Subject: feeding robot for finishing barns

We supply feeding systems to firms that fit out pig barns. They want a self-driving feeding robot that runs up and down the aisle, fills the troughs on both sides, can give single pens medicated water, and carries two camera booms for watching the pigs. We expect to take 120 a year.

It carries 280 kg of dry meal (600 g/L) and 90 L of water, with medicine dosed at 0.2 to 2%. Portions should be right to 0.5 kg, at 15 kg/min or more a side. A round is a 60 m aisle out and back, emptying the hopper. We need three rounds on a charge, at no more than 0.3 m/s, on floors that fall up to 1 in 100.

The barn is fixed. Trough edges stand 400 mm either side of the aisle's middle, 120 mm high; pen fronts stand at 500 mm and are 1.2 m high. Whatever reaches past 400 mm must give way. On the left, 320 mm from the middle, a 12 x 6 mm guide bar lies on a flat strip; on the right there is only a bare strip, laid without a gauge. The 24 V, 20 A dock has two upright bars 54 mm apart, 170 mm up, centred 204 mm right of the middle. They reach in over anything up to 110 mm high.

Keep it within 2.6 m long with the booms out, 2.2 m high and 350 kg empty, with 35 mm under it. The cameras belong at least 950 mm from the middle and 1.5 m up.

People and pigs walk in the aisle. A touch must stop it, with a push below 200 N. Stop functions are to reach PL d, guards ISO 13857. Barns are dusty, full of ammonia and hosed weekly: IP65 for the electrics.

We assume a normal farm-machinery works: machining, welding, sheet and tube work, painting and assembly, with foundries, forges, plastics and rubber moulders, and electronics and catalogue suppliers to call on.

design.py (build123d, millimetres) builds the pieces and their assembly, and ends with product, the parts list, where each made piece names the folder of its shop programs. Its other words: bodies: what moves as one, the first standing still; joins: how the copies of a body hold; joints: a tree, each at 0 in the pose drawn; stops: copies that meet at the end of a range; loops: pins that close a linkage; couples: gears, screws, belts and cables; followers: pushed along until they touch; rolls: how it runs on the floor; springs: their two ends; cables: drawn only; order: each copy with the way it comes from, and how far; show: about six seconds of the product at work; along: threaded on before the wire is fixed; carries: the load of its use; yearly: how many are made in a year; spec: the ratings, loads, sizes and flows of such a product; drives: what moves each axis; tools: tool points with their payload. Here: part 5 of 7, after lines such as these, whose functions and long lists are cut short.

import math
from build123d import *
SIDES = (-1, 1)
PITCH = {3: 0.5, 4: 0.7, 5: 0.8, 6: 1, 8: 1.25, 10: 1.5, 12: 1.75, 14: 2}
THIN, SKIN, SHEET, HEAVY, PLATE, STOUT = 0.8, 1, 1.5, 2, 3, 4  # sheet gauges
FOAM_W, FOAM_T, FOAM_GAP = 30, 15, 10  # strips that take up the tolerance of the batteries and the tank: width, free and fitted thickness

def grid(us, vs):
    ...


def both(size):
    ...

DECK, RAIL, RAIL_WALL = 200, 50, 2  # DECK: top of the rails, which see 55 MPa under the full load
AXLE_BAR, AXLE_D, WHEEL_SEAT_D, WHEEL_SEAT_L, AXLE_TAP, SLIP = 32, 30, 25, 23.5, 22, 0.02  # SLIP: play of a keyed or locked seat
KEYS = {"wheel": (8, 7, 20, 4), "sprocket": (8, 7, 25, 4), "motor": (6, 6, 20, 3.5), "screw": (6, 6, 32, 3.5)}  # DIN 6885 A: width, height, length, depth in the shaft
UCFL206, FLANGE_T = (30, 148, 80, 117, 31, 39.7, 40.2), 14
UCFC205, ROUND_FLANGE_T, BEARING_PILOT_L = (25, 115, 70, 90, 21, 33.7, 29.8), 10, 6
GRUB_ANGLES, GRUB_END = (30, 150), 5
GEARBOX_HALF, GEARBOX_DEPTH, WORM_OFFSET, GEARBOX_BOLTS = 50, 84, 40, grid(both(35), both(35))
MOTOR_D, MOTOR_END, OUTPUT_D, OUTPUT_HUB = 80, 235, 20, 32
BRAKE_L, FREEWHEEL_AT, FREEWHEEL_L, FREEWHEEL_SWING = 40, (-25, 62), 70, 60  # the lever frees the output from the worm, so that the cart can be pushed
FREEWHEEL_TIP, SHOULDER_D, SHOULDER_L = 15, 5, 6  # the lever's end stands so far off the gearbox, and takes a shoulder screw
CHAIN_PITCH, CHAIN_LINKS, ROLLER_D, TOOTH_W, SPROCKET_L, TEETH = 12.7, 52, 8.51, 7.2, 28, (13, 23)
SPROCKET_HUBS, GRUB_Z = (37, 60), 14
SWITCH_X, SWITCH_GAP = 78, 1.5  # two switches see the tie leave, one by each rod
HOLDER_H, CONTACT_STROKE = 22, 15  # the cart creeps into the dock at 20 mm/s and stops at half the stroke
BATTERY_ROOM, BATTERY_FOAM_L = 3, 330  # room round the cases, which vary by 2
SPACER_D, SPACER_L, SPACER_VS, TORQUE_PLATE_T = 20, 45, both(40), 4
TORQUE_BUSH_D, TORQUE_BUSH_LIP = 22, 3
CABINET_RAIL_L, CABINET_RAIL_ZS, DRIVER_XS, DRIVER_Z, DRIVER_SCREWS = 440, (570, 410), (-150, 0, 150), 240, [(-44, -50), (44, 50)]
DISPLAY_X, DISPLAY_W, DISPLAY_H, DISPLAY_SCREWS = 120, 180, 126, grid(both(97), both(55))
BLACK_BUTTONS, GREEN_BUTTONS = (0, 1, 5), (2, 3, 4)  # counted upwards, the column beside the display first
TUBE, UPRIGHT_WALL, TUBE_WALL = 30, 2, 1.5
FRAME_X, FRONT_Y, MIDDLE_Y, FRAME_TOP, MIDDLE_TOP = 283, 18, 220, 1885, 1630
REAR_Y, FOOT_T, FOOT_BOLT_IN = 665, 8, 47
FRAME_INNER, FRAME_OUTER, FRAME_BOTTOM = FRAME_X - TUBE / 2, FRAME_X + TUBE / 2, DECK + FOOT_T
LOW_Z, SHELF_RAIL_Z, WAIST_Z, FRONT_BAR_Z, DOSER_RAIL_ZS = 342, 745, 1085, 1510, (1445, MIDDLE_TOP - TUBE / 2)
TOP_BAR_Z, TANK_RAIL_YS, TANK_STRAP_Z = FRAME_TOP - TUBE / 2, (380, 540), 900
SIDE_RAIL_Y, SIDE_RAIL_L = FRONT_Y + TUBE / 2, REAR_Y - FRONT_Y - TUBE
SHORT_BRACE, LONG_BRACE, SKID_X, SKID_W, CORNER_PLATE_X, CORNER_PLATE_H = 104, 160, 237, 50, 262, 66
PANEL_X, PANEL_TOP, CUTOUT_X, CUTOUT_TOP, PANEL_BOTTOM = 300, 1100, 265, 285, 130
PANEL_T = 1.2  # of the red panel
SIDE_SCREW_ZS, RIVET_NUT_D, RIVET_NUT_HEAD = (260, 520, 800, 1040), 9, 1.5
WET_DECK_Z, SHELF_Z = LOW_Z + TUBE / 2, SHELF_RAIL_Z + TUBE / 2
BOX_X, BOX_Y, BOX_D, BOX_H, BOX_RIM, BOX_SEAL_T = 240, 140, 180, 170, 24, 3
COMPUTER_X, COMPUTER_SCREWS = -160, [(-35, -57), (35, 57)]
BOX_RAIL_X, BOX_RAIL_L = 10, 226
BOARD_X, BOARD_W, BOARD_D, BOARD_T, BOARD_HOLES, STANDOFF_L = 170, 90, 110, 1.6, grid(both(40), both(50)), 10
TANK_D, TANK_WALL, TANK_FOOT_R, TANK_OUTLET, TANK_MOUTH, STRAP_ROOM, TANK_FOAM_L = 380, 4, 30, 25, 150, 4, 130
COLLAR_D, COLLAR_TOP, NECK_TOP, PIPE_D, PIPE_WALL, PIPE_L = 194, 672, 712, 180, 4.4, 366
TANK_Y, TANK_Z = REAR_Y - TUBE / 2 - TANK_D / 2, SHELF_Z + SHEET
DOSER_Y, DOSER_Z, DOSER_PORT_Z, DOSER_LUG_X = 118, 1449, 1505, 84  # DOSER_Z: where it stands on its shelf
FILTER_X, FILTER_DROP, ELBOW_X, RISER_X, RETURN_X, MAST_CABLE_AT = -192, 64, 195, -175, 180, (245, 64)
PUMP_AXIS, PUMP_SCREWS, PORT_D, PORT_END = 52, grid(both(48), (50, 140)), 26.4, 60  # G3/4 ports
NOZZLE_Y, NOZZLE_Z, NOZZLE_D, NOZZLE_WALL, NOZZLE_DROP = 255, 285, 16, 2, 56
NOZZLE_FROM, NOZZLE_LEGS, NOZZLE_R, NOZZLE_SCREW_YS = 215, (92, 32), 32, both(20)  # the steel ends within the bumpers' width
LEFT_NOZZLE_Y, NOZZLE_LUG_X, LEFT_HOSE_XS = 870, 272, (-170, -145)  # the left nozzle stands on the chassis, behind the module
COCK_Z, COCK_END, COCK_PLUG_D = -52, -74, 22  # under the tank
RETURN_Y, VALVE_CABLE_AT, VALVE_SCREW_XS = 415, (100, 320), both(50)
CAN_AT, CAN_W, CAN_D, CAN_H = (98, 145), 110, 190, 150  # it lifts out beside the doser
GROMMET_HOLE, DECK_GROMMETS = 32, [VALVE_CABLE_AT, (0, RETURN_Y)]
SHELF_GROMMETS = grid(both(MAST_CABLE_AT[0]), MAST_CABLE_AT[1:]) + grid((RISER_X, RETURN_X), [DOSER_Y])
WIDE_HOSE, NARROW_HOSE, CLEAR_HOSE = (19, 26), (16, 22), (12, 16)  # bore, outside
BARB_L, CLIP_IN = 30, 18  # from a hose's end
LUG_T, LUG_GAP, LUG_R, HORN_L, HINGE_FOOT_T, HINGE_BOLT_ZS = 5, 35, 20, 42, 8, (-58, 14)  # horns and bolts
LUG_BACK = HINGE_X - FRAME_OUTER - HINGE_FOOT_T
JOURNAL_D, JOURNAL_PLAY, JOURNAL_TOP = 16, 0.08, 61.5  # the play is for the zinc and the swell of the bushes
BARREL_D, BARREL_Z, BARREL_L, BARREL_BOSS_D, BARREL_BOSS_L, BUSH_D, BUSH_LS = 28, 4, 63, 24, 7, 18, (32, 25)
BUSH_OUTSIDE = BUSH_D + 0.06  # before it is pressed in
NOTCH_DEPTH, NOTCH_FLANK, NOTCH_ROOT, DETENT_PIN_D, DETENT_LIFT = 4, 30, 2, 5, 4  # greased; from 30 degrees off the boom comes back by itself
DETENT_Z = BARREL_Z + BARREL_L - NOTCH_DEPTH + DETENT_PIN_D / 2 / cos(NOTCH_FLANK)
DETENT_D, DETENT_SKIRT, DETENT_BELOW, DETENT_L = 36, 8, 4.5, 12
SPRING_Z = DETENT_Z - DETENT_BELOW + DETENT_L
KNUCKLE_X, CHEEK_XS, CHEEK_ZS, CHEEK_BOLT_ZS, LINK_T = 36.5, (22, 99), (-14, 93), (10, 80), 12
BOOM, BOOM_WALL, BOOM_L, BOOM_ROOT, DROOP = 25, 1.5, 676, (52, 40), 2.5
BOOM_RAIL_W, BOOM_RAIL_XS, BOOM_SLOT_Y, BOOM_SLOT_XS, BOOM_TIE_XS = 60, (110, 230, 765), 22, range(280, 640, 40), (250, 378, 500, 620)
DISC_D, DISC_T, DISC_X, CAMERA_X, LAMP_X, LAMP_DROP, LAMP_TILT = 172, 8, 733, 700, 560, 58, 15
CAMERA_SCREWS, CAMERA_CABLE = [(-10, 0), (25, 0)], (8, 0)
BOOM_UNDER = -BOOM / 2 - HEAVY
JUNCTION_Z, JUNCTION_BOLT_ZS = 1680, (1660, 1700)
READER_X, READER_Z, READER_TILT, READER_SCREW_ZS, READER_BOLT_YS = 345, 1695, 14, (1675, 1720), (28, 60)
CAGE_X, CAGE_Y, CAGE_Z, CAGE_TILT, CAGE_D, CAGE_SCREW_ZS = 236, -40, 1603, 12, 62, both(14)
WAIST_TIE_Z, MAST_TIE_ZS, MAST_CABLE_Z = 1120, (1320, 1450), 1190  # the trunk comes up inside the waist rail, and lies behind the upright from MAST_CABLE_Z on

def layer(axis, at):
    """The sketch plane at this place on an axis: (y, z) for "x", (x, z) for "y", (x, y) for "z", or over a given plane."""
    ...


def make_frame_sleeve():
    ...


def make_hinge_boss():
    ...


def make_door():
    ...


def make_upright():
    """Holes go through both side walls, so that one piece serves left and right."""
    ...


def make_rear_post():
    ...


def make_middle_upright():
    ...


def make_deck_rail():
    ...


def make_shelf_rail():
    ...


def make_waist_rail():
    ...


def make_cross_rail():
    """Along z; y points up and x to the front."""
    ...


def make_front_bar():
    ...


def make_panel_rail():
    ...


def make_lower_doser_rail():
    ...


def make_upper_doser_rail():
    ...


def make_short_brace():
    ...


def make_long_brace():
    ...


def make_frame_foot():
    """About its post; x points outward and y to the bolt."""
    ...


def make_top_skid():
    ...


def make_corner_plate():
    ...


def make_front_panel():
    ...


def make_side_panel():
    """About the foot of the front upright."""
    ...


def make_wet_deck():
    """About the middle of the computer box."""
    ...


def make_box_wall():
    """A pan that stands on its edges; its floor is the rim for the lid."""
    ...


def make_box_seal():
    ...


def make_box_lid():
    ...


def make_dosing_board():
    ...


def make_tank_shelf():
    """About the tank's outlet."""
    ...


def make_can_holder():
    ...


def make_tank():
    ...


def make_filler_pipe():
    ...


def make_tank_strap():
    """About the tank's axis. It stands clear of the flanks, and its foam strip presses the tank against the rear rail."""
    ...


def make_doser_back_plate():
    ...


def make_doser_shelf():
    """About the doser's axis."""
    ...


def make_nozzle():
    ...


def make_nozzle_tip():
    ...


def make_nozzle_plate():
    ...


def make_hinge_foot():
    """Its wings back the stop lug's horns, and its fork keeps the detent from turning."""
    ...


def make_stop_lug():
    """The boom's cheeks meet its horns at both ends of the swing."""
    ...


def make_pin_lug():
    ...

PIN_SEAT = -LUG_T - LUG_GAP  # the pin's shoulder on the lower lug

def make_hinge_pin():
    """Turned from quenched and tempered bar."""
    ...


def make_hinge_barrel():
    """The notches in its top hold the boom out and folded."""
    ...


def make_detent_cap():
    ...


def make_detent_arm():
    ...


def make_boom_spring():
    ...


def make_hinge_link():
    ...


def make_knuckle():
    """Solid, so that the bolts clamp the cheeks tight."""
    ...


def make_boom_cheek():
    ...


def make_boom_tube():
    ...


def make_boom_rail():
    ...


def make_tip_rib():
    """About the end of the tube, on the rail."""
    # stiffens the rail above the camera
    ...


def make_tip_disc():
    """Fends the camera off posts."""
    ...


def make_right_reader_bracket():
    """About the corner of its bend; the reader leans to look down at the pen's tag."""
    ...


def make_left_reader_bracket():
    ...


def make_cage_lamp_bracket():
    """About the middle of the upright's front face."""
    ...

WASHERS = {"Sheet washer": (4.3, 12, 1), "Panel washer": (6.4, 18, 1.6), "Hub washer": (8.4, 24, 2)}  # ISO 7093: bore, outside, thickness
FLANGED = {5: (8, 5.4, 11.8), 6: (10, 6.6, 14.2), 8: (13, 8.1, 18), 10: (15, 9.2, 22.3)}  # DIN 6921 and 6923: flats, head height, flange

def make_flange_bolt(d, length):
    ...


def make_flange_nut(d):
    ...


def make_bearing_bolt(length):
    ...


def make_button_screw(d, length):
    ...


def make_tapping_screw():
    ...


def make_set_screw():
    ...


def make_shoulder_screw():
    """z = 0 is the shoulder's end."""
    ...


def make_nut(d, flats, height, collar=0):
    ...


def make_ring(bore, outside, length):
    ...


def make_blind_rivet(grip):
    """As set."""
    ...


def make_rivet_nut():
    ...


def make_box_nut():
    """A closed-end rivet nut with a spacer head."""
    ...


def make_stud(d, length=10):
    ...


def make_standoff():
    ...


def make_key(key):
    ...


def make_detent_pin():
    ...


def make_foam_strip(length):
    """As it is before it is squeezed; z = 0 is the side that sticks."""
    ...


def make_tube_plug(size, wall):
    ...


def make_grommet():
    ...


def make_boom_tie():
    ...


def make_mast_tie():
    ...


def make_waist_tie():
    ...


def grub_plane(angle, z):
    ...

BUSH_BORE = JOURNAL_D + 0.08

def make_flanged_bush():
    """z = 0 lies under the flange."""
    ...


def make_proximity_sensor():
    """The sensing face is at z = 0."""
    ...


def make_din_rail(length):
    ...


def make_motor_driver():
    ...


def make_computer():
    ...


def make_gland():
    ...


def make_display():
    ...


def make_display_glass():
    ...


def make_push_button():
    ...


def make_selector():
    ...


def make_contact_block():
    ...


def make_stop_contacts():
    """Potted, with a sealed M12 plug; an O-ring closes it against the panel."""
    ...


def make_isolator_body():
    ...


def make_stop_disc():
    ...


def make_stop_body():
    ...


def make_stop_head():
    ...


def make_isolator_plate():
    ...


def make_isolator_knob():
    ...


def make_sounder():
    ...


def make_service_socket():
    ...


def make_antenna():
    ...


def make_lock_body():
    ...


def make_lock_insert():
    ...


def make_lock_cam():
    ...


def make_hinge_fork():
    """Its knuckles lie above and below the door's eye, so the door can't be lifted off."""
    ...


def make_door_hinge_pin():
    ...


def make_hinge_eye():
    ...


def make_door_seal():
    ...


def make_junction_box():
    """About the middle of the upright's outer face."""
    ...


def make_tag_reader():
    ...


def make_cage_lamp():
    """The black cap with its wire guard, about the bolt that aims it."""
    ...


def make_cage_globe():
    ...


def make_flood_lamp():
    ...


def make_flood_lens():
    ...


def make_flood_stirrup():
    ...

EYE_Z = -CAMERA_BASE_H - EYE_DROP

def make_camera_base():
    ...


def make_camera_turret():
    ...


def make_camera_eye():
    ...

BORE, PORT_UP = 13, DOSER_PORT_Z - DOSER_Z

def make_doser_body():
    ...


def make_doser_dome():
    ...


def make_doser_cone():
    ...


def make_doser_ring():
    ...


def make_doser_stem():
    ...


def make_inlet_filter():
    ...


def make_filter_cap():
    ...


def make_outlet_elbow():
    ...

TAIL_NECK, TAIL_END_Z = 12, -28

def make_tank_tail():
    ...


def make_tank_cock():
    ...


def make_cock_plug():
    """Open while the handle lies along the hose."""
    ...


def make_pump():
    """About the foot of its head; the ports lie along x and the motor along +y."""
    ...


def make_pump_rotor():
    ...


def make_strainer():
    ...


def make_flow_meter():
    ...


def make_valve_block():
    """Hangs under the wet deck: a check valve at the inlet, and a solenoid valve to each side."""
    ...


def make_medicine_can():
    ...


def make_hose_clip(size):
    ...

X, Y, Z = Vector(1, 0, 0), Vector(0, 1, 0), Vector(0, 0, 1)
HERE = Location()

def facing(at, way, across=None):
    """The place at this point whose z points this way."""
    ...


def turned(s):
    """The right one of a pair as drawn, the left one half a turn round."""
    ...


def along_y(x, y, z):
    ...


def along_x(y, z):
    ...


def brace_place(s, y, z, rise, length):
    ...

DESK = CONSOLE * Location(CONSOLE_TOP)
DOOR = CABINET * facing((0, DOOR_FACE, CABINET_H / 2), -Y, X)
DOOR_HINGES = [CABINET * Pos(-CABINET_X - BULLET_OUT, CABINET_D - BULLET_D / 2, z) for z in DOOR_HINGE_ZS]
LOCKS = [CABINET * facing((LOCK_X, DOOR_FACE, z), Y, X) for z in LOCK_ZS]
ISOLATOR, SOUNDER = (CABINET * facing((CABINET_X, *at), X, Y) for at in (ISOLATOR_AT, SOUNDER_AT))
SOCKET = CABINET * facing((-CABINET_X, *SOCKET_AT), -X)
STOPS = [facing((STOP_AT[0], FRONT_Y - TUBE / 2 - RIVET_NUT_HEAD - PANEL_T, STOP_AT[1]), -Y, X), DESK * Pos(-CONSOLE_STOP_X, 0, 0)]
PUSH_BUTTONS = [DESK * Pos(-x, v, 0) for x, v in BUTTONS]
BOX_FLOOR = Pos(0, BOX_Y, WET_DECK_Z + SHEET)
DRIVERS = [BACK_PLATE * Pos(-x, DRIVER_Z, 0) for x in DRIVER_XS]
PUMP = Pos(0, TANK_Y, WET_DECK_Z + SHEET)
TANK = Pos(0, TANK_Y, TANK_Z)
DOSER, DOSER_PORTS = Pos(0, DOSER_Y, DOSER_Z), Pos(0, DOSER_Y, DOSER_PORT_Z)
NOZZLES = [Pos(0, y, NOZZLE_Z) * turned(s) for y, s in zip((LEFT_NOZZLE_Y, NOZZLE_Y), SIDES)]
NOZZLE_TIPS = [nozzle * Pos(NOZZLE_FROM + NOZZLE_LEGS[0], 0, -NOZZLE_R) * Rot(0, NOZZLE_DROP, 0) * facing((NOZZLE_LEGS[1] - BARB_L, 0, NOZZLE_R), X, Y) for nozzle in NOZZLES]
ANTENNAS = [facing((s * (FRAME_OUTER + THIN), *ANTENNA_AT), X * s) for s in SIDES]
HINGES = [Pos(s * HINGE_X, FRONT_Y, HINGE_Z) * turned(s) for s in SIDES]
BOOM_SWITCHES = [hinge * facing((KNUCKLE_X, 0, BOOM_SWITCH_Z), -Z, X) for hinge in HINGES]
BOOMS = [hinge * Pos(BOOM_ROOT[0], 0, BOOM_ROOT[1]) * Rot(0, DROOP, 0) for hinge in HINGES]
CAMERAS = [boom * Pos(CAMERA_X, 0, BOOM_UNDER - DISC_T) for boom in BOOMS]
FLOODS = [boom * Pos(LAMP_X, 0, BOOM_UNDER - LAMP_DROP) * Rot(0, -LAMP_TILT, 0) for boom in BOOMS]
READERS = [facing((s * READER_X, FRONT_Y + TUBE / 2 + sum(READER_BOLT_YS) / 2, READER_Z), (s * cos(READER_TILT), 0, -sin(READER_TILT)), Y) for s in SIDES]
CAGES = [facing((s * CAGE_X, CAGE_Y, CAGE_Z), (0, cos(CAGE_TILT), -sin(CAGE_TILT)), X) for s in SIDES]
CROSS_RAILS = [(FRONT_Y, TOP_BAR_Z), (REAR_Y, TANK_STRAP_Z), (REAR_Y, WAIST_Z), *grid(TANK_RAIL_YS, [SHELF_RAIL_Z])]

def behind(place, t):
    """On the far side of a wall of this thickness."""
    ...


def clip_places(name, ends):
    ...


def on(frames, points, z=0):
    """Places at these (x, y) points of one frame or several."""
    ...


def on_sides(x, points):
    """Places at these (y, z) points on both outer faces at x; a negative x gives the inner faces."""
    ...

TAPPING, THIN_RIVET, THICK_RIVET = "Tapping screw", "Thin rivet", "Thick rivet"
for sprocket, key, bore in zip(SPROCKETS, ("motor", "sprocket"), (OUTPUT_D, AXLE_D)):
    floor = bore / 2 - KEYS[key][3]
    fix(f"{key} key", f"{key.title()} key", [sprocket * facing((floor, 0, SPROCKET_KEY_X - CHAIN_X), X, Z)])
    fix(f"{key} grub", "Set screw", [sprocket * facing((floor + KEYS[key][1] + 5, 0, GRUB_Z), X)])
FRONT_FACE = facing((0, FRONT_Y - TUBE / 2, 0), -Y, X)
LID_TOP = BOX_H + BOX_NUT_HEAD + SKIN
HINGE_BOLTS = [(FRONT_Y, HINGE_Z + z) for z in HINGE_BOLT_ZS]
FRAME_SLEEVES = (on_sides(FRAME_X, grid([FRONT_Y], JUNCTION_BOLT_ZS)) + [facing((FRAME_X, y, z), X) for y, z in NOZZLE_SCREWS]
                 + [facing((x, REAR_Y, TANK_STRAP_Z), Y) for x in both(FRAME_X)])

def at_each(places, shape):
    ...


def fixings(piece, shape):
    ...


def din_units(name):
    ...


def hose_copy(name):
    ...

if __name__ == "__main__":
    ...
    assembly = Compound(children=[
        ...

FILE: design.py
        *din_units("Drive breaker"),  # Drive breaker
        *din_units("Module breaker"),  # Module breaker
        *din_units("Charge breaker"),  # Charge breaker
        *din_units("Charge relay"),  # Charge relay
        *din_units("Coil breaker"),  # Coil breaker
        *din_units("Battery guard"),  # Battery guard
        *din_units("Vibrator breaker"),  # Vibrator breaker
        *din_units("Vibrator relay"),  # Vibrator relay
        *din_units("Main fuse"),  # Main fuse
        *din_units("Traction contactor"),  # Traction contactor
        *din_units("Terminal row"),  # Terminal row
        *at_each(DRIVERS, make_motor_driver()),  # Motor driver
        DESK * Pos(-DISPLAY_X, 0, 0) * make_display(),  # Display-1
        DESK * Pos(-DISPLAY_X, 0, 9) * make_display_glass(),  # Display glass-1
        *at_each([PUSH_BUTTONS[n] for n in BLACK_BUTTONS], make_selector()),  # Black button
        *at_each([PUSH_BUTTONS[n] for n in GREEN_BUTTONS], make_push_button()),  # Green button
        *at_each([behind(place, SKIN) for place in PUSH_BUTTONS], make_contact_block()),  # Button contacts
        *at_each(STOPS, make_stop_disc()),  # Stop disc
        *at_each(on(STOPS, [(0, 0)], 1), make_stop_body()),  # Stop body
        *at_each(on(STOPS, [(0, 0)], 1), make_stop_head()),  # Stop head
        *at_each([behind(STOPS[0], PANEL_T), behind(STOPS[1], SKIN)], make_stop_contacts()),  # Stop contacts
        ISOLATOR * make_isolator_plate(),  # Isolator plate-1
        ISOLATOR * make_isolator_knob(),  # Isolator knob-1
        behind(ISOLATOR, SKIN) * make_isolator_body(),  # Isolator body-1
        SOUNDER * make_sounder(),  # Loudspeaker-1
        SOCKET * make_service_socket(),  # Service socket-1
        DOOR * make_door(),  # Door-1
        DOOR * Pos(0, 0, SKIN) * make_door_seal(),  # Door seal-1
        *at_each(DOOR_HINGES, make_hinge_fork()),  # Door hinge fork
        *at_each(DOOR_HINGES, make_door_hinge_pin()),  # Door hinge pin
        *at_each(DOOR_HINGES, make_hinge_eye()),  # Door hinge eye
        *at_each(LOCKS, make_lock_body()),  # Lock body
        *at_each(LOCKS, make_lock_insert()),  # Lock insert
        *at_each(LOCKS, make_lock_cam()),  # Lock cam
        *at_each([Pos(x, FRONT_Y, FRAME_BOTTOM) for x in both(FRAME_X)], make_upright()),  # Upright
        *at_each(on_sides(FRAME_OUTER, HINGE_BOLTS), make_hinge_boss()),  # Hinge boss
        *at_each(FRAME_SLEEVES, make_frame_sleeve()),  # Frame sleeve
        *at_each([Pos(x, MIDDLE_Y, PANEL_TOP) for x in both(FRAME_X)], make_middle_upright()),  # Middle upright
        *at_each([Pos(x, REAR_Y, FRAME_BOTTOM) for x in both(FRAME_X)], make_rear_post()),  # Rear post
        *at_each([facing((s * FRAME_X, y, DECK + FOOT_T / 2), Z * s * way, X * s) for y, way in ((FRONT_Y, 1), (REAR_Y, -1)) for s in SIDES], make_frame_foot()),  # Frame foot
        along_y(FRAME_X, SIDE_RAIL_Y, LOW_Z) * make_deck_rail(),  # Deck rail-1
        *at_each([along_y(x, SIDE_RAIL_Y, z) for x, z in grid(both(FRAME_X), [SHELF_RAIL_Z]) + [(-FRAME_X, LOW_Z)]], make_shelf_rail()),  # Shelf rail
        *at_each([along_y(x, SIDE_RAIL_Y, WAIST_Z) for x in both(FRAME_X)], make_waist_rail()),  # Waist rail
        along_x(FRONT_Y, FRONT_BAR_Z) * make_front_bar(),  # Front bar-1
        *at_each([along_x(y, z) for y, z in CROSS_RAILS], make_cross_rail()),  # Cross rail
        *at_each([along_x(FRONT_Y, z) for z in (LOW_Z, WAIST_Z)], make_panel_rail()),  # Panel rail
        along_x(MIDDLE_Y, DOSER_RAIL_ZS[0]) * make_lower_doser_rail(),  # Lower doser rail-1
        along_x(MIDDLE_Y, DOSER_RAIL_ZS[1]) * make_upper_doser_rail(),  # Upper doser rail-1
        *at_each([brace_place(s, FRONT_Y, z - TUBE / 2, -1, SHORT_BRACE) for z in (FRONT_BAR_Z, TOP_BAR_Z) for s in SIDES], make_short_brace()),  # Short brace
        *at_each([brace_place(s, MIDDLE_Y, DOSER_RAIL_ZS[0] + TUBE / 2, 1, LONG_BRACE) for s in SIDES], make_long_brace()),  # Long brace
        *at_each([Pos(x, FRONT_Y, FRAME_TOP) for x in both(SKID_X)], make_top_skid()),  # Top skid
        *at_each([facing((s * CORNER_PLATE_X, FRONT_Y - TUBE / 2, FRAME_TOP - CORNER_PLATE_H / 2), Z * s, X * s) for s in SIDES], make_corner_plate()),  # Corner plate
        *at_each([Pos(x, y, z) for y, z in ((FRONT_Y, FRAME_TOP), (REAR_Y, PANEL_TOP)) for x in both(FRAME_X)], make_tube_plug(TUBE, UPRIGHT_WALL)),  # Upright plug
        *at_each([Pos(x, MIDDLE_Y, MIDDLE_TOP) for x in both(FRAME_X)], make_tube_plug(TUBE, TUBE_WALL)),  # Middle plug
        FRONT_FACE * Pos(0, PANEL_TOP, RIVET_NUT_HEAD) * make_front_panel(),  # Front panel-1
        *at_each([Pos(x, FRONT_Y, FRAME_BOTTOM) for x in both(FRAME_OUTER + THIN / 2)], make_side_panel()),  # Side panel
        *at_each(ANTENNAS, make_antenna()),  # Antenna
        Pos(0, BOX_Y, WET_DECK_Z) * make_wet_deck(),  # Wet deck-1
        behind(BOX_FLOOR, -BOX_H) * make_box_wall(),  # Box wall-1
        BOX_FLOOR * Pos(0, 0, BOX_H) * make_box_seal(),  # Box seal-1
        behind(BOX_FLOOR, -LID_TOP) * make_box_lid(),  # Box lid-1
        BOX_FLOOR * Pos(COMPUTER_X, 0, 0) * make_computer(),  # Computer-1
        BOX_FLOOR * Pos(BOX_RAIL_X, 0, 0) * make_din_rail(BOX_RAIL_L),  # Box rail-1
        *din_units("Network switch"),  # Network switch
        *din_units("Kit contactor"),  # Kit contactor
        *din_units("Box terminals"),  # Box terminals
        *din_units("Converter"),  # Converter
        BOX_FLOOR * Pos(BOARD_X, 0, STANDOFF_L - SHEET) * make_dosing_board(),  # Dosing board-1
        PUMP * make_pump(),  # Pump-1
        PUMP * Pos(0, 0, PUMP_AXIS) * make_pump_rotor(),  # Pump rotor-1
        PUMP * Pos(0, 0, PUMP_AXIS) * make_strainer(),  # Strainer-1
        PUMP * Pos(0, 0, PUMP_AXIS) * turned(-1) * make_flow_meter(),  # Flow meter-1
        Pos(0, NOZZLE_Y, WET_DECK_Z) * make_valve_block(),  # Valve block-1
        *at_each(on(NOZZLES, [(NOZZLE_FROM, 0)]), make_nozzle()),  # Nozzle
        *at_each(NOZZLE_TIPS, make_nozzle_tip()),  # Nozzle tip
        *at_each([NOZZLES[0] * Pos(NOZZLE_LUG_X, 0, 0) * Rot(180, 0, 0), NOZZLES[1] * Pos(FRAME_OUTER, 0, 0)], make_nozzle_plate()),  # Nozzle plate
        Pos(0, TANK_Y, SHELF_Z) * make_tank_shelf(),  # Tank shelf-1
        *at_each(on(HERE, DECK_GROMMETS, WET_DECK_Z) + on(HERE, SHELF_GROMMETS, SHELF_Z), make_grommet()),  # Grommet
        Pos(*CAN_AT, TANK_Z) * make_can_holder(),  # Can holder-1
        Pos(*CAN_AT, TANK_Z) * make_medicine_can(),  # Medicine can-1
        TANK * make_tank(),  # Tank-1
        TANK * make_tank_tail(),  # Tank tail-1
        TANK * make_tank_cock(),  # Tank cock-1
        TANK * Pos(0, 0, COCK_Z) * make_cock_plug(),  # Cock plug-1
        TANK * Pos(0, 0, COLLAR_TOP) * make_filler_pipe(),  # Filler pipe-1
        Pos(0, TANK_Y, TANK_STRAP_Z) * make_tank_strap(),  # Tank strap-1
        facing((0, TANK_Y - TANK_D / 2 - FOAM_GAP, TANK_STRAP_Z), Y, X) * make_foam_strip(TANK_FOAM_L),  # Tank foam-1
        Pos(0, MIDDLE_Y - TUBE / 2, DOSER_Z) * make_doser_back_plate(),  # Doser back plate-1
        DOSER * make_doser_shelf(),  # Doser shelf-1
        DOSER * make_doser_body(),  # Doser body-1
        DOSER * make_doser_dome(),  # Doser dome-1
        DOSER * make_doser_cone(),  # Doser cone-1
        DOSER * make_doser_ring(),  # Doser ring-1
        DOSER * make_doser_stem(),  # Doser stem-1
        DOSER_PORTS * make_inlet_filter(),  # Inlet filter-1
        DOSER_PORTS * facing((FILTER_X, -28, -FILTER_DROP), -Y) * make_filter_cap(),  # Filter cap-1
        DOSER_PORTS * make_outlet_elbow(),  # Outlet elbow-1
        hose_copy("Suction hose"),  # Suction hose-1
        hose_copy("Riser hose"),  # Riser hose-1
        hose_copy("Return hose"),  # Return hose-1
        hose_copy("Medicine tube"),  # Medicine tube-1
        hose_copy("Nozzle hose"),  # Nozzle hose-1
        hose_copy("Left nozzle hose"),  # Left nozzle hose-1
        *at_each(clip_places("Suction hose", (0, -1)) + clip_places("Riser hose", (0, -1)), make_hose_clip(WIDE_HOSE)),  # Wide clip
        *at_each([place for name in ("Return hose", "Left nozzle hose", "Nozzle hose") for place in clip_places(name, (0, -1))] + on(NOZZLE_TIPS, [(0, 0)], CLIP_IN), make_hose_clip(NARROW_HOSE)),  # Narrow clip
        *at_each(on(HINGES, [(-LUG_BACK, 0)]), make_hinge_foot()),  # Hinge foot
        *at_each([hinge * Pos(0, 0, -LUG_T / 2) * Rot(90 - 90 * s, 0, 0) for hinge, s in zip(HINGES, SIDES)], make_stop_lug()),  # Stop lug
        *at_each(on(HINGES, [(0, 0)], PIN_SEAT - LUG_T), make_pin_lug()),  # Pin lug
        *at_each(HINGES, make_hinge_pin()),  # Hinge pin
        *at_each(on(HINGES, [(0, 0)], BARREL_Z), make_hinge_barrel()),  # Hinge barrel
        *at_each(on(HINGES, [(0, 0)], BARREL_Z), make_flanged_bush()),  # Lower bush
        *at_each(on(HINGES, [(0, 0)], BARREL_Z + BUSH_LS[0] - 1), make_ring(BUSH_BORE, BUSH_OUTSIDE, BUSH_LS[1])),  # Upper bush
        *at_each(on(HINGES, [(0, 0)], DETENT_Z - DETENT_BELOW), make_detent_cap()),  # Detent cap
        *at_each(on(HINGES, [(0, 0)], DETENT_Z - DETENT_BELOW), make_detent_arm()),  # Detent arm
        *at_each([hinge * facing((0, DETENT_D / 2, DETENT_Z), Y, X) for hinge in HINGES], make_detent_pin()),  # Detent pin
        *at_each(on(HINGES, [(0, 0)], SPRING_Z), make_boom_spring()),  # Boom spring
        *at_each(BOOM_SWITCHES, make_proximity_sensor()),  # Boom switch
        *at_each(HINGES, make_hinge_link()),  # Hinge link
        *at_each(on(HINGES, [(KNUCKLE_X, 0)]), make_knuckle()),  # Knuckle
        *at_each(on(HINGES, grid([0], both((BOOM + PLATE) / 2))), make_boom_cheek()),  # Boom cheek
        *at_each([boom * facing((0, 0, 0), X, Y) for boom in BOOMS], make_boom_tube()),  # Boom tube
        *at_each([boom * facing((BOOM_L, 0, 0), X, Y) for boom in BOOMS], make_tube_plug(BOOM, BOOM_WALL)),  # Boom plug
        *at_each(on(BOOMS, [(0, 0)], BOOM_UNDER), make_boom_rail()),  # Boom rail
        *at_each(on(BOOMS, grid([BOOM_L], both((BOOM + PLATE) / 2)), -BOOM / 2), make_tip_rib()),  # Tip rib

        *at_each([boom * facing((x, 0, 0), X, Y) for boom in BOOMS for x in BOOM_TIE_XS], make_boom_tie()),  # Boom tie
        *at_each(on(BOOMS, [(DISC_X, 0)], BOOM_UNDER), make_tip_disc()),  # Tip disc
        *at_each(CAMERAS, make_camera_base()),  # Camera base
        *at_each(CAMERAS, make_camera_turret()),  # Camera turret
        *at_each(on(CAMERAS, [(0, 0)], EYE_Z), make_camera_eye()),  # Camera eye
        *at_each(on(BOOMS, [(LAMP_X, 0)], BOOM_UNDER), make_flood_stirrup()),  # Flood stirrup
        *at_each(FLOODS, make_flood_lamp()),  # Flood lamp
        *at_each(FLOODS, make_flood_lens()),  # Flood lens
        *at_each([facing((s * FRAME_OUTER, FRONT_Y, JUNCTION_Z), Z * s, X * s) for s in SIDES], make_junction_box()),  # Junction box
        Pos(-READER_X, FRONT_Y + TUBE / 2, READER_Z) * make_left_reader_bracket(),  # Left reader bracket-1
        Pos(READER_X, FRONT_Y + TUBE / 2, READER_Z) * make_right_reader_bracket(),  # Right reader bracket-1
        *at_each(READERS, make_tag_reader()),  # Tag reader
        *at_each([facing((s * FRAME_X, FRONT_Y - TUBE / 2, CAGE_Z), Z * s, X * s) for s in SIDES], make_cage_lamp_bracket()),  # Cage lamp bracket
        *at_each(CAGES, make_cage_lamp()),  # Cage lamp
        *at_each(CAGES, make_cage_globe()),  # Cage globe
        *at_each([Pos(x, FRONT_Y, z) for x in both(FRAME_X) for z in MAST_TIE_ZS], make_mast_tie()),  # Mast tie
        *at_each([facing((s * FRAME_X, FRONT_Y, WAIST_TIE_Z), Z * s, X * s) for s in SIDES], make_waist_tie()),  # Waist tie
        *fixings("Bolt M6x12", make_flange_bolt(6, 12)),  # Bolt M6x12
        *fixings("Bolt M6x16", make_flange_bolt(6, 16)),  # Bolt M6x16
        *fixings("Bolt M6x20", make_flange_bolt(6, 20)),  # Bolt M6x20
        *fixings("Bolt M6x30", make_flange_bolt(6, 30)),  # Bolt M6x30
        *fixings("Bolt M6x40", make_flange_bolt(6, 40)),  # Bolt M6x40
        *fixings("Bolt M6x45", make_flange_bolt(6, 45)),  # Bolt M6x45
        *fixings("Bolt M8x12", make_flange_bolt(8, 12)),  # Bolt M8x12
        *fixings("Bolt M8x20", make_flange_bolt(8, 20)),  # Bolt M8x20
        *fixings("Bolt M8x70", make_flange_bolt(8, 70)),  # Bolt M8x70
        *fixings("Bolt M10x25", make_flange_bolt(10, 25)),  # Bolt M10x25
        *fixings("Bolt M10x75", make_flange_bolt(10, 75)),  # Bolt M10x75
        *fixings("Bolt M14x40", make_bearing_bolt(40)),  # Bolt M14x40
        *fixings("Screw M3x6", make_button_screw(3, 6)),  # Screw M3x6
        *fixings("Screw M4x8", make_button_screw(4, 8)),  # Screw M4x8
        *fixings("Screw M5x8", make_button_screw(5, 8)),  # Screw M5x8
        *fixings("Screw M5x12", make_button_screw(5, 12)),  # Screw M5x12
        *fixings("Screw M5x16", make_button_screw(5, 16)),  # Screw M5x16
        *fixings("Screw M5x20", make_button_screw(5, 20)),  # Screw M5x20
        *fixings("Screw M6x20", make_button_screw(6, 20)),  # Screw M6x20
        *fixings(TAPPING, make_tapping_screw()),  # Tapping screw
        *fixings("Set screw", make_set_screw()),  # Set screw
        *fixings("Shoulder screw", make_shoulder_screw()),  # Shoulder screw
        *fixings("Nut M5", make_flange_nut(5)),  # Nut M5
        *fixings("Nut M6", make_flange_nut(6)),  # Nut M6
        *fixings("Nut M8", make_flange_nut(8)),  # Nut M8
        *fixings("Nut M10", make_flange_nut(10)),  # Nut M10
        *fixings("Stud M4", make_stud(4)),  # Stud M4
        *fixings("Stud M5", make_stud(5)),  # Stud M5
        *fixings("Stud M6", make_stud(6, 16)),  # Stud M6
        *fixings("Lock nut M4", make_nut(4, 7, 3.2, 1.8)),  # Lock nut M4
        *fixings("Lock nut M12", make_nut(12, 18, 10.8, 3.6)),  # Lock nut M12
        *fixings("Lock nut M14", make_nut(14, 21, 12.8, 4.2)),  # Lock nut M14
        *fixings("Sensor nut M12", make_nut(12, 17, 4)),  # Sensor nut M12
        *fixings("Sensor nut M18", make_nut(18, 24, 4)),  # Sensor nut M18
        *fixings("Lock nut M22", make_nut(22, 27, 4)),  # Lock nut M22
        *fixings("Gland", make_gland()),  # Gland
        *fixings("Gland nut", make_nut(20, 26, 6)),  # Gland nut
        *fixings("Washer M12", make_ring(13, 24, 2.5)),  # Washer M12
        *fixings("Sheet washer", make_ring(*WASHERS["Sheet washer"])),  # Sheet washer
        *fixings("Panel washer", make_ring(*WASHERS["Panel washer"])),  # Panel washer
        *fixings("Hub washer", make_ring(*WASHERS["Hub washer"])),  # Hub washer
        *fixings("Standoff", make_standoff()),  # Standoff
        *fixings("Rivet nut", make_rivet_nut()),  # Rivet nut
        *fixings("Box nut", make_box_nut()),  # Box nut
        *fixings(THIN_RIVET, make_blind_rivet(2 * SKIN)),  # Thin rivet
        *fixings(THICK_RIVET, make_blind_rivet(SKIN + HEAVY)),  # Thick rivet
        *fixings("Wheel key", make_key("wheel")),  # Wheel key
        *fixings("Sprocket key", make_key("sprocket")),  # Sprocket key
        *fixings("Motor key", make_key("motor")),  # Motor key
        *fixings("Screw key", make_key("screw")),  # Screw key
    ])


# ---------------------------------------------------------------- pieces

RED, GREY, BLACK, ZINC, BARE = "#c01a22 paint", "#8e999f paint", "black paint", "zinc steel", "stainless steel"
STEEL, STRONG_STEEL, THIN_STEEL, GALVANISED, STAINLESS = "mild steel S235", "structural steel S355", "steel DC01", "galvanised steel DX51D", "stainless steel 304"

MADE = [
    (STEEL, BLACK, "Chassis rail, Cross member, Hopper post, Post beam, Module sleeve, Cabinet boss, Post boss, Post cap, Axle hanger, Front skirt, Rear skirt, "
                   "Motor plate, Guard end, Battery tray, Cable hook, Bumper sleeve, Front bridge, Rear bridge, Nozzle lug, Bumper bar"),
    (THIN_STEEL, BLACK, "Chain guard, Battery strap"),
    (STAINLESS, BLACK, "Spout, Spout lid, Spout guard"),
    (STRONG_STEEL, BLACK, "Cage lamp bracket"),
    ("aluminium 5052-H32", "aluminium", "Chain case, Wheel cover, Release bar"),
    (STEEL, ZINC, "Wheel, Plain wheel, Wheel cap, Motor spacer, Torque plate, Counter bracket, Detent cap, Detent arm, Bumper tie"),
    ("alloy steel 42CrMo4", ZINC, "Hinge pin"),
    ("steel C45", ZINC, "Idle axle, Drive axle"),
    (GALVANISED, ZINC, "Left hopper side, Right hopper side, Hopper end, Window end, Access panel, Hopper seat, Hopper shim, Back plate, Tank strap"),
    (STAINLESS, BARE, "Bumper rod, Front slope, Rear slope, Valley plate, Trough, Drive end plate, Tail end plate, Mouth plate, Tunnel lid, Screw core, Screw flight, "
                      "Drive stub, Tail stub, Grid bar, Grid strip, Wet deck, Box wall, Box lid, Tank shelf, Can holder, Nozzle, Nozzle plate, Hatch slide, Hatch guide, Hatch chute, Vibrator channel"),
    (THIN_STEEL, RED, "Front panel, Side panel, Hopper cover, Cabinet shell, Cabinet floor, Cabinet roof, Console, Console side, Door collar, Door"),
    (STEEL, RED, "Roof boss"),
    (STEEL, GREY, "Upright, Hinge boss, Frame sleeve, Middle upright, Rear post, Frame foot, Deck rail, Shelf rail, Waist rail, Front bar, Cross rail, Panel rail, Lower doser rail, Upper doser rail, "
                  "Short brace, Long brace, Top skid, Corner plate, Hinge barrel, Knuckle, Boom cheek, Tip rib"),
    (STRONG_STEEL, GREY, "Hinge foot, Stop lug, Pin lug, Hinge link, Boom tube, Left reader bracket, Right reader bracket"),
    (THIN_STEEL, GREY, "Boom rail"),
    (THIN_STEEL, "#77755a paint", "Doser back plate, Doser shelf"),
    ("aluminium 6061-T6", "anodised aluminium", "Bearing plate"),
    ("spring steel", BLACK, "Bumper spring, Boom spring"),
    ("rubber EPDM", "black rubber", "Bumper pad, Spout sleeve"),
    ("foam", "black rubber", "Box seal"),
    ("acetal (POM)", "black plastic", "Dock block, Bumper bush"),
    ("acetal (POM)", "#d98a1f plastic", "Tip disc"),
    ("PC", "clear", "Window pane"),
    ("HDPE", "#565c60 plastic", "Tank"),
    ("HDPE", "#3c4044 plastic", "Filler pipe"),
    ("FR4", "green plastic", "Dosing board"),
]


def bought(name, material, finish, grams, *threads, **more):
    return {"bought": name, "material": material, "finish": finish, "grams": grams, **({"threads": sum(threads, [])} if threads else {}), **more}


def tapped(d, points, start, end, axis="z", pitch=None, male=False):
    """Threads along an axis, at these points of its sketch plane."""
    def at(point, along):
        return list(layer(axis, along).from_local_coords(point))

    return [{"male": male, "d": d, "pitch": pitch or PITCH[d], "from": at(point, start), "to": at(point, end)} for point in points]


def male(d, start, end, pitch=None):
    return tapped(d, [(0, 0)], start, end, pitch=pitch, male=True)


def female(d, start, end, pitch=None):
    return tapped(d, [(0, 0)], start, end, pitch=pitch)


def pipe_thread(z, start, end, male=False):
    return tapped(PORT_D, [(0, z)], start, end, "x", 1.814, male)


def flange_bolt(d, length):
    grams = round((d * d * length + 1.7 * d ** 3) * 0.0078, 1)
    return bought(f"hex flange bolt M{d} x {length}, class 8.8, zinc plated, DIN 6921, with locking patch", "steel, class 8.8", ZINC, grams, male(d, -min(2 * PITCH[d], 0.15 * length), -length))


def flange_nut(d):
    return bought(f"serrated flange nut M{d}, class 8, zinc plated, DIN 6923", "steel, class 8", ZINC, round(0.0153 * d ** 3, 1), female(d, 0, d))


def bearing_unit(name, kind, size, number, grams):
    title = f"{kind} flange bearing, sealed insert {number}, {size[0]} mm bore, greasable"
    screws = [tapped(6, [(0, 0)], size[5] / 2, size[0] / 2, grub_plane(angle, size[-1] - GRUB_END)) for angle in GRUB_ANGLES]
    return {name: bought(title, "cast iron", "green paint", grams[0]), name + " ring": bought(title, "bearing steel 100Cr6", "bright steel", grams[1], *screws)}


def gearmotor(case, output, title, grams=5200):
    screws = [tapped(6, GEARBOX_BOLTS, s * GEARBOX_DEPTH / 2, s * (GEARBOX_DEPTH / 2 - 15)) for s in SIDES]
    return {case: bought(title, "aluminium", "dark grey paint", grams, *screws), output: bought(title, "steel C45", "bright steel", 400)}


def sprocket(which, bore, key, grams):
    return bought(f"sprocket 08B-1, {TEETH[which]} teeth, bore {bore}, keyway {KEYS[key][0]}", "steel C45", "steel", grams, tapped(6, [(0, GRUB_Z)], SPROCKET_HUBS[which] / 2, bore / 2 + 2, "x"))


def rail_unit(title, finish, grams):
    return bought(title + ", for 35 mm rail", "PC", finish, grams)


def hose_piece(size, title, finish, grams):
    return bought(f"{title} {size[0]} x {size[1]}", "rubber EPDM" if finish != "clear" else "silicone", finish, grams, tube=size[1], flexible=True)


PLASTIC, DARK, PALE = "black plastic", "dark grey plastic", "light grey plastic"
STOP, BUTTON = "emergency stop button 22 mm, 40 mm head, twist release, 2 NC", "flush operator for a 22 mm panel hole, spring return"
SWITCH, LOCK, BULLET = "main isolator switch 2-pole 63 A DC, 22 mm fixing", "quarter-turn cabinet lock 22 mm, slot insert, with cam", "weld-on three-knuckle cabinet hinge, 10 mm barrel, 50 long"
CAMERA, FLOOD, CAGE = "network dome camera 2 MP, 2.8 mm lens, PoE, IP67, friction pan and tilt", "LED flood lamp 24 V 10 W with stirrup, IP65", "caged LED work lamp 24 V 5 W with brass inserts, IP65"
DOSING, PANEL = "water-driven proportional doser 0.2-2%, G3/4, with non-return valves and brass inserts", "touch panel 7 inch 24 V 6 W with gasket and brass inserts, IP65"
PUMPING = "DC motor 24 V 60 W with diaphragm pump head and pressure switch, 8 L/min, 4 bar, G3/4"
FILTER, SENSOR = "inlet filter 80 mesh, G3/4 elbow with 19 mm hose tail", "inductive proximity sensor M12, 4 mm range, 24 V PNP, IP67"
TRAVEL = "DC worm gear motor 24 V 250 W, 100:1, 22 N m at 30 rpm, with encoder, spring-applied brake 24 V 1 N m and freewheel lever, 20 mm shaft, IP65"
COCK = "quarter-turn shut-off valve G3/4 with 19 mm hose tail, EPDM seals"
CONTACT = f"spring-loaded charging contact 40 A, {CONTACT_STROKE} mm stroke, 15 to 30 N, with 6 mm2 lead"
OPERATOR, CARRIER = male(22, -0.5, -13, 1.5), female(22, 0, 8, 1.5)

BOUGHT = {
    **{f"Bolt M{d}x{length}": flange_bolt(d, length) for d, lengths in ((6, (12, 16, 20, 30, 40, 45)), (8, (12, 20, 70)), (10, (25, 75))) for length in lengths},
    **{f"Nut M{d}": flange_nut(d) for d in FLANGED},
    "Bolt M14x40": {"bought": "ISO4017 M14x40"},
    **{f"Screw {size}": {"bought": f"ISO7380 {size}"} for size in ("M4x8", "M5x8", "M5x12", "M5x16", "M5x20", "M6x20")},
    "Screw M3x6": {"bought": "ISO7045 M3x6"},
    TAPPING: {"bought": "TAPPING 4.2x13"},
    "Set screw": {"bought": "ISO4026 M6x5"},
    "Shoulder screw": bought(f"shoulder screw {SHOULDER_D} x {SHOULDER_L}, M4, 12.9", "alloy steel 12.9", "blackened steel", 3.4, male(4, -2, -8)),
    **{f"Lock nut M{d}": {"bought": f"ISO10511 M{d}"} for d in (4, 12, 14)},
    "Stud M5": {"bought": "STUD M5x10"},
    **{f"Stud M{d}": {"bought": f"STUD M{d}x{length}", "material": "hardened stainless steel 420", "finish": BARE} for d, length in ((4, 10), (6, 16))},  # harder than the 304 sheet that they clinch into
    "Washer M12": {"bought": "ISO7089 M12"},
    "Standoff": bought(f"blind clinch standoff M3 x {STANDOFF_L}, hardened stainless", "stainless steel 420", BARE, 0.7, female(3, STANDOFF_L, 3.5)),
    "Detent pin": bought(f"hardened dowel pin {DETENT_PIN_D} m6 x {DETENT_D}, ISO 8734", "bearing steel 100Cr6", "bright steel", 5.5),
    "Torque bush": bought(f"rubber bush with steel sleeve 8 / {TORQUE_BUSH_D}, for a {TORQUE_PLATE_T} mm plate", "rubber NBR", "black rubber", 9, flexible=True),
    **{name: bought(f"self-adhesive EPDM foam strip {FOAM_W} x {FOAM_T}, {length} long", "foam", "black rubber", round(length / 15)) for name, length in (("Battery foam", BATTERY_FOAM_L), ("Tank foam", TANK_FOAM_L))},
    "Sheet washer": bought("large washer M4, ISO 7093", "steel", ZINC, 0.8),
    "Panel washer": bought("large washer M6, ISO 7093", "steel", ZINC, 2.8),
    "Hub washer": bought("large washer M8, ISO 7093", "steel", ZINC, 6.2),
    "Sensor nut M12": bought("sensor nut M12 x 1", "brass", "nickel", 4, female(12, 0, 4, 1)),
    "Sensor nut M18": bought("sensor nut M18 x 1", "brass", "nickel", 7, female(18, 0, 4, 1)),
    "Lock nut M22": bought("panel nut M22 x 1.5", "steel", ZINC, 8, female(22, 0, 4, 1.5)),
    "Gland": bought("cable gland M20 x 1.5, cable 6 to 13 mm, nylon, IP68", "PA6", PLASTIC, 10, male(20, 0, -9, 1.5)),
    "Gland nut": bought("gland locknut M20 x 1.5, nylon", "PA6", PLASTIC, 2, female(20, 0, 6, 1.5)),
    "Grommet": bought(f"rubber grommet for a {GROMMET_HOLE} mm hole, 1.5 mm panel", "rubber", "black rubber", 3, flexible=True),
    "Edge trim": bought("edge trim, U profile for 1 mm sheet, 1030 long", "rubber EPDM", "black rubber", 32, flexible=True),
    "Rivet nut": bought("blind rivet nut M6, flat head, sheet 0.5-3, steel", ZINC, ZINC, 4.3, female(6, -7.5, -14)),
    "Box nut": bought("closed-end rivet nut M5 with 2 mm spacer head, stainless", STAINLESS, BARE, 3.2, female(5, -6, -15.5)),
    THIN_RIVET: bought("blind rivet ISO 15983, 4.8 x 7, stainless A2", STAINLESS, BARE, 1.9, set=True),
    THICK_RIVET: bought("blind rivet ISO 15983, 4.8 x 8, stainless A2", STAINLESS, BARE, 2, set=True),
    **{f"{key.title()} key": bought("parallel key DIN6885 A {} x {} x {}, steel C45".format(*size), "steel C45", "bright steel", round(0.0072 * math.prod(size[:3]))) for key, size in KEYS.items()},
    **{name: bought(f"tube end plug for tube {size} x {size} x {wall}", "polyethylene", PLASTIC, round(size / 7))
       for name, size, wall in (("Upright plug", TUBE, UPRIGHT_WALL), ("Middle plug", TUBE, TUBE_WALL), ("Boom plug", BOOM, BOOM_WALL))},
    **{name: bought("cable tie 4.8 x 200, nylon, 220 N", "PA66", PLASTIC, 1.5, flexible=True) for name in ("Boom tie", "Mast tie", "Waist tie")},
    "Chassis tie": bought("cable tie 4.8 x 300, nylon, 220 N", "PA66", PLASTIC, 2, flexible=True),
    **bearing_unit("Axle bearing", "two-bolt", UCFL206, 206, (790, 140)),
    **bearing_unit("Screw bearing", "piloted four-bolt", UCFC205, 205, (850, 100)),
    "Shaft seal": bought("lip seal 25/40/7, NBR", "rubber", "black rubber", 12),
    "Lower bush": bought(f"polymer collar bearing {JOURNAL_D}/{BUSH_D}, {BUSH_LS[0]} long", "filled PA6 with solid lubricant", DARK, 2.6),
    "Upper bush": bought(f"polymer sleeve bearing {JOURNAL_D}/{BUSH_D}, {BUSH_LS[1]} long", "filled PA6 with solid lubricant", DARK, 1.9),
    **gearmotor("Travel gearmotor", "Travel output", TRAVEL, 5750),
    "Freewheel lever": bought(TRAVEL, "steel", "red paint", 80, tapped(4, [(FREEWHEEL_L, 0)], FREEWHEEL_TIP, 3)),
    **gearmotor("Feed gearmotor", "Feed output", "DC worm gear motor 24 V 350 W, 59:1, 13 N m at 76 rpm, self-locking, 20 mm hollow shaft, IP65"),
    "Motor sprocket": sprocket(0, OUTPUT_D, "motor", 230),
    "Axle sprocket": sprocket(1, AXLE_D, "sprocket", 640),
    "Chain": bought(f"roller chain 08B-1, simplex, {CHAIN_LINKS} pitches, with joining link", "steel", "grey steel", 460),
    "Battery": bought("lead gel battery 12 V 70 Ah", "ABS case with lead cells", DARK, 23000),
    "Pole clamp": bought("battery pole clamp with sealed insulating cover and cable seal, IP65", "brass in a PVC cover", PLASTIC, 55),
    "Pole fuse": bought("battery pole clamp with 80 A fuse, sealed insulating cover and cable seal, IP65", "brass in a PVC cover", "red plastic", 110),
    **{name: bought("fail-safe inductive sensor M12, 4 mm range, 24 V, two self-testing outputs, PL d, IP67", "brass", "nickel", 30, male(12, 0, 60, 1)) for name in ("Bumper switch", "Hatch switch", "Boom switch")},
    "Contact holder": bought(CONTACT, "PA6-GF30", PLASTIC, 30),
    "Charging contact": bought(CONTACT, "copper", "nickel", 60),
    "Antenna": bought("dome antenna 2.4 and 5 GHz with coaxial lead, M20 stem, IP67", "ASA", PLASTIC, 60, male(20, 0, -10, 1.5)),
    "Turn counter": bought(SENSOR, "brass", "nickel", 30, male(12, 0, 60, 1)),
    "Level sensor": bought("capacitive level sensor M18, 24 V PNP, IP67", "PBT", PALE, 50, male(18, 0, -15, 1)),
    "Dock sensor": bought("inductive dock sensor 40 mm, 20 mm range, M18 stem, 24 V PNP 200 mA, IP67", "PBT", DARK, 60, male(18, 0, -30, 1)),
    "Vibrator": bought("vibration motor 24 V 30 W, IP65", "aluminium", "dark grey paint", 1000),
    "Sensor splitter": bought("sensor and actuator box, 8 x M12 with plugs, 24 V 2 A a port, IP67", "PBT", PLASTIC, 280),
    "Cabinet rail": bought(f"mounting rail EN 60715 35 x 7.5, {CABINET_RAIL_L} long", "steel", ZINC, 150),
    "Box rail": bought(f"mounting rail EN 60715 35 x 7.5, {BOX_RAIL_L} long", "steel", ZINC, 72),
    "Controller": rail_unit("programmable controller 24 V 10 W, Ethernet and RS-485", PALE, 520),
    "Safety relay": rail_unit("two-channel safety relay 24 V, PL d, inputs for two stop buttons and eight sensors, contactor feedback, manual reset", "yellow plastic", 280),
    "Audio amplifier": rail_unit("music player and amplifier 24 V 20 W", PALE, 180),
    **{name: rail_unit(f"miniature circuit breaker {amps} A DC", PALE, 120) for name, amps in (("Branch breaker", 4), ("Vibrator breaker", 4), ("Module breaker", 16), ("Charge breaker", 25), ("Coil breaker", 1))},
    "Charge relay": rail_unit("relay 32 A 30 V DC with an auxiliary contact, coil 24 V 2 W with freewheeling diode", PALE, 130),
    "Battery guard": rail_unit("low-voltage battery cut-off 24 V 30 A, off at 22 V, on again at 25 V", PALE, 120),
    "Vibrator relay": rail_unit("relay 16 A 30 V DC, coil 24 V", PALE, 70),
    "Drive breaker": rail_unit("miniature circuit breaker 32 A DC", PALE, 120),
    "Main fuse": rail_unit("fuse holder with 63 A fuse 22 x 58", PALE, 210),
    "Traction contactor": rail_unit("DC contactor 100 A with mirror contact, coil 24 V", PALE, 900),
    "Terminal row": rail_unit("row of terminals 2.5 to 16 mm2", PALE, 240),
    "Box terminals": rail_unit("row of double-deck terminals with fuses of 2 A and 4 A", PALE, 70),
    "Network switch": rail_unit("8-port PoE network switch 24 V 30 W", DARK, 480),
    "Kit contactor": rail_unit("contactor 9 A, coil 24 V DC", PALE, 230),
    "Converter": rail_unit("regulated DC converter 24 V to 24 V 60 W", PALE, 220),
    "Motor driver": bought("DC motor driver 24 V 40 A with heat sink, RS-485", "aluminium", "black anodised aluminium", 420),
    "Computer": bought("fanless vision computer 24 V 20 W with wireless link", "aluminium", "black anodised aluminium", 900),
    "Display": bought(PANEL, "PC-ABS", PLASTIC, 520, tapped(4, DISPLAY_SCREWS, 0, 8.5)),
    "Display glass": bought(PANEL, "glass", "#28404c plastic", 35),
    "Black button": bought("selector operator for a 22 mm panel hole, spring return", "PA66", PLASTIC, 17, OPERATOR),
    "Green button": bought(BUTTON, "PA66", "green plastic", 15, OPERATOR),
    "Button contacts": bought("contact block 1 NO with ring nut for a 22 mm operator", "PA66", "grey plastic", 22, CARRIER),
    "Stop disc": bought("emergency stop legend disc 60 mm", "PVC", "#e8921a plastic", 3),
    "Stop body": bought(STOP, "PA6", PLASTIC, 14, male(22, -0.5, -14, 1.5)),
    "Stop head": bought(STOP, "PA6", "#d23a1c plastic", 14),
    "Stop contacts": bought("sealed contact block 2 NC with M12 plug for a 22 mm operator, IP67", "PA6", "yellow plastic", 40, CARRIER),
    "Isolator plate": bought(SWITCH, "PA6", "yellow plastic", 40, OPERATOR),
    "Isolator knob": bought(SWITCH, "PA6", "red plastic", 20),
    "Isolator body": bought("switch body 2-pole 63 A DC with ring nut", "PA6", "grey plastic", 190, CARRIER),
    "Loudspeaker": bought("dome loudspeaker 8 ohm 20 W, M20 stem, IP65", "ABS", "white plastic", 350, male(20, 0, -10, 1.5)),
    "Service socket": bought("sealed Ethernet panel socket with cap, M20, IP67", "PA6", PLASTIC, 40, male(20, 0, -10, 1.5)),
    "Door seal": bought("self-adhesive door seal profile 14 x 10, EPDM foam", "foam", "black rubber", 70),
    "Door hinge fork": bought("fixed half of a " + BULLET, STEEL, RED, 28),
    "Door hinge pin": bought("knurled pin of a " + BULLET, STAINLESS, BARE, 12),
    "Door hinge eye": bought("door half of a " + BULLET, STEEL, RED, 11),
    "Lock body": bought(LOCK, "zinc die casting", "chrome", 22, male(22, 0, -9.5, 1.5)),
    "Lock insert": bought(LOCK, "zinc die casting", "chrome", 14),
    "Lock cam": bought(LOCK, "mild steel", ZINC, 21),
    "Junction box": bought("junction box 90 x 60 x 40 with terminals and cable entries, IP66", "aluminium", GREY, 220, tapped(6, [(0, z - JUNCTION_Z) for z in JUNCTION_BOLT_ZS], 0, 13, "x")),
    "Tag reader": bought("radio tag reader for the pen markers, 24 V 2 W, with brass inserts, IP67", "ABS", "#6d787e plastic", 150, tapped(5, grid(both((READER_BOLT_YS[1] - READER_BOLT_YS[0]) / 2), [0]), 0, 10)),
    "Cage lamp": bought(CAGE, "PA6", PLASTIC, 170, *[tapped(6, [(0, 0)], s * CAGE_D / 2, s * (CAGE_D / 2 - 11), "x") for s in SIDES]),
    "Cage globe": bought(CAGE, "PC", "clear", 40),
    "Flood stirrup": bought(FLOOD, "steel", BLACK, 90),
    "Flood lamp": bought(FLOOD, "aluminium", BLACK, 240),
    "Flood lens": bought(FLOOD, "PC", "white plastic", 45),
    "Camera base": bought(CAMERA, "aluminium", GREY, 200, tapped(5, CAMERA_SCREWS, 0, -13)),
    "Camera turret": bought(CAMERA, "PC", "white plastic", 60),
    "Camera eye": bought(CAMERA, "PC", PLASTIC, 80),
    "Doser body": bought(DOSING, "PP", "#d9731a plastic", 900, tapped(6, grid(both(DOSER_LUG_X), [0]), 0, 12), *[pipe_thread(PORT_UP, s * 104, s * 88, True) for s in SIDES]),
    "Doser dome": bought(DOSING, "PP", "#33383c plastic", 350),
    "Doser cone": bought(DOSING, "PP", PLASTIC, 250),
    "Doser ring": bought(DOSING, "PP", "#d9731a plastic", 30),
    "Doser stem": bought(DOSING, "PP", PLASTIC, 200),
    "Inlet filter": bought(FILTER, "PP", PLASTIC, 260, pipe_thread(0, -88, -104)),
    "Filter cap": bought(FILTER, "PP", "#9aa0a0 plastic", 25),
    "Outlet elbow": bought("G3/4 elbow with 16 mm hose tail", "PP", PLASTIC, 80, pipe_thread(0, 88, 104)),
    "Tank tail": bought("spin-weld tank outlet G3/4", "HDPE", PLASTIC, 18, male(PORT_D, TAIL_END_Z, -TAIL_NECK, 1.814)),
    "Tank cock": bought(COCK, "PP", PLASTIC, 70, female(PORT_D, -TAIL_NECK, TAIL_END_Z, 1.814)),
    "Cock plug": bought(COCK, "PP", "red plastic", 20),
    "Pump": bought(PUMPING, "PP head on a steel motor", PLASTIC, 2300, *[pipe_thread(PUMP_AXIS, s * PORT_END, s * 44, True) for s in SIDES]),
    "Pump rotor": bought(PUMPING, "steel", "bright steel", 75),
    "Strainer": bought("suction strainer 50 mesh, G3/4 with 19 mm hose tail", "PP", PLASTIC, 120, pipe_thread(0, 44, PORT_END)),
    "Flow meter": bought("turbine flow meter 1-30 L/min, 24 V, open-collector pulses, G3/4 with 19 mm hose tail", "PP", PLASTIC, 120, pipe_thread(0, 44, PORT_END)),
    "Valve block": bought("valve block with check valve and two solenoid valves 24 V 8 W, EPDM seals, brass inserts, 16 mm hose tails", "PP", PLASTIC, 620, tapped(6, grid(VALVE_SCREW_XS, [0]), 0, -14)),
    "Medicine can": bought("canister 3 L with pierced cap", "HDPE", "white plastic", 170),
    "Suction hose": hose_piece(WIDE_HOSE, "water hose", "black rubber", 230),
    "Riser hose": hose_piece(WIDE_HOSE, "water hose", "black rubber", 480),
    "Return hose": hose_piece(NARROW_HOSE, "water hose", "black rubber", 370),
    "Nozzle hose": hose_piece(NARROW_HOSE, "water hose", "black rubber", 40),
    "Left nozzle hose": hose_piece(NARROW_HOSE, "water hose", "black rubber", 170),
    "Nozzle tip": hose_piece(NARROW_HOSE, "soft water hose", "#8a8f88 plastic", 30),
    "Medicine tube": hose_piece(CLEAR_HOSE, "suction tube", "clear", 50),
    "Wide clip": bought("ear hose clip 24-27, open band, stainless", STAINLESS, BARE, 3, flexible=True),
    "Narrow clip": bought("ear hose clip 20-23, open band, stainless", STAINLESS, BARE, 2.6, flexible=True),
}

PIECES = {name: {"folder": name.lower().replace(" ", "_"), "material": material, "finish": finish} for material, finish, names in MADE for name in names.split(", ")} | BOUGHT
PIECES["Front bridge"]["threads"] = PIECES["Rear bridge"]["threads"] = tapped(12, grid(both(SWITCH_X), [0]), 0, STOUT, pitch=1)
PIECES["Pin lug"]["threads"] = tapped(12, [(KNUCKLE_X, 0)], 0, LUG_T, pitch=1)
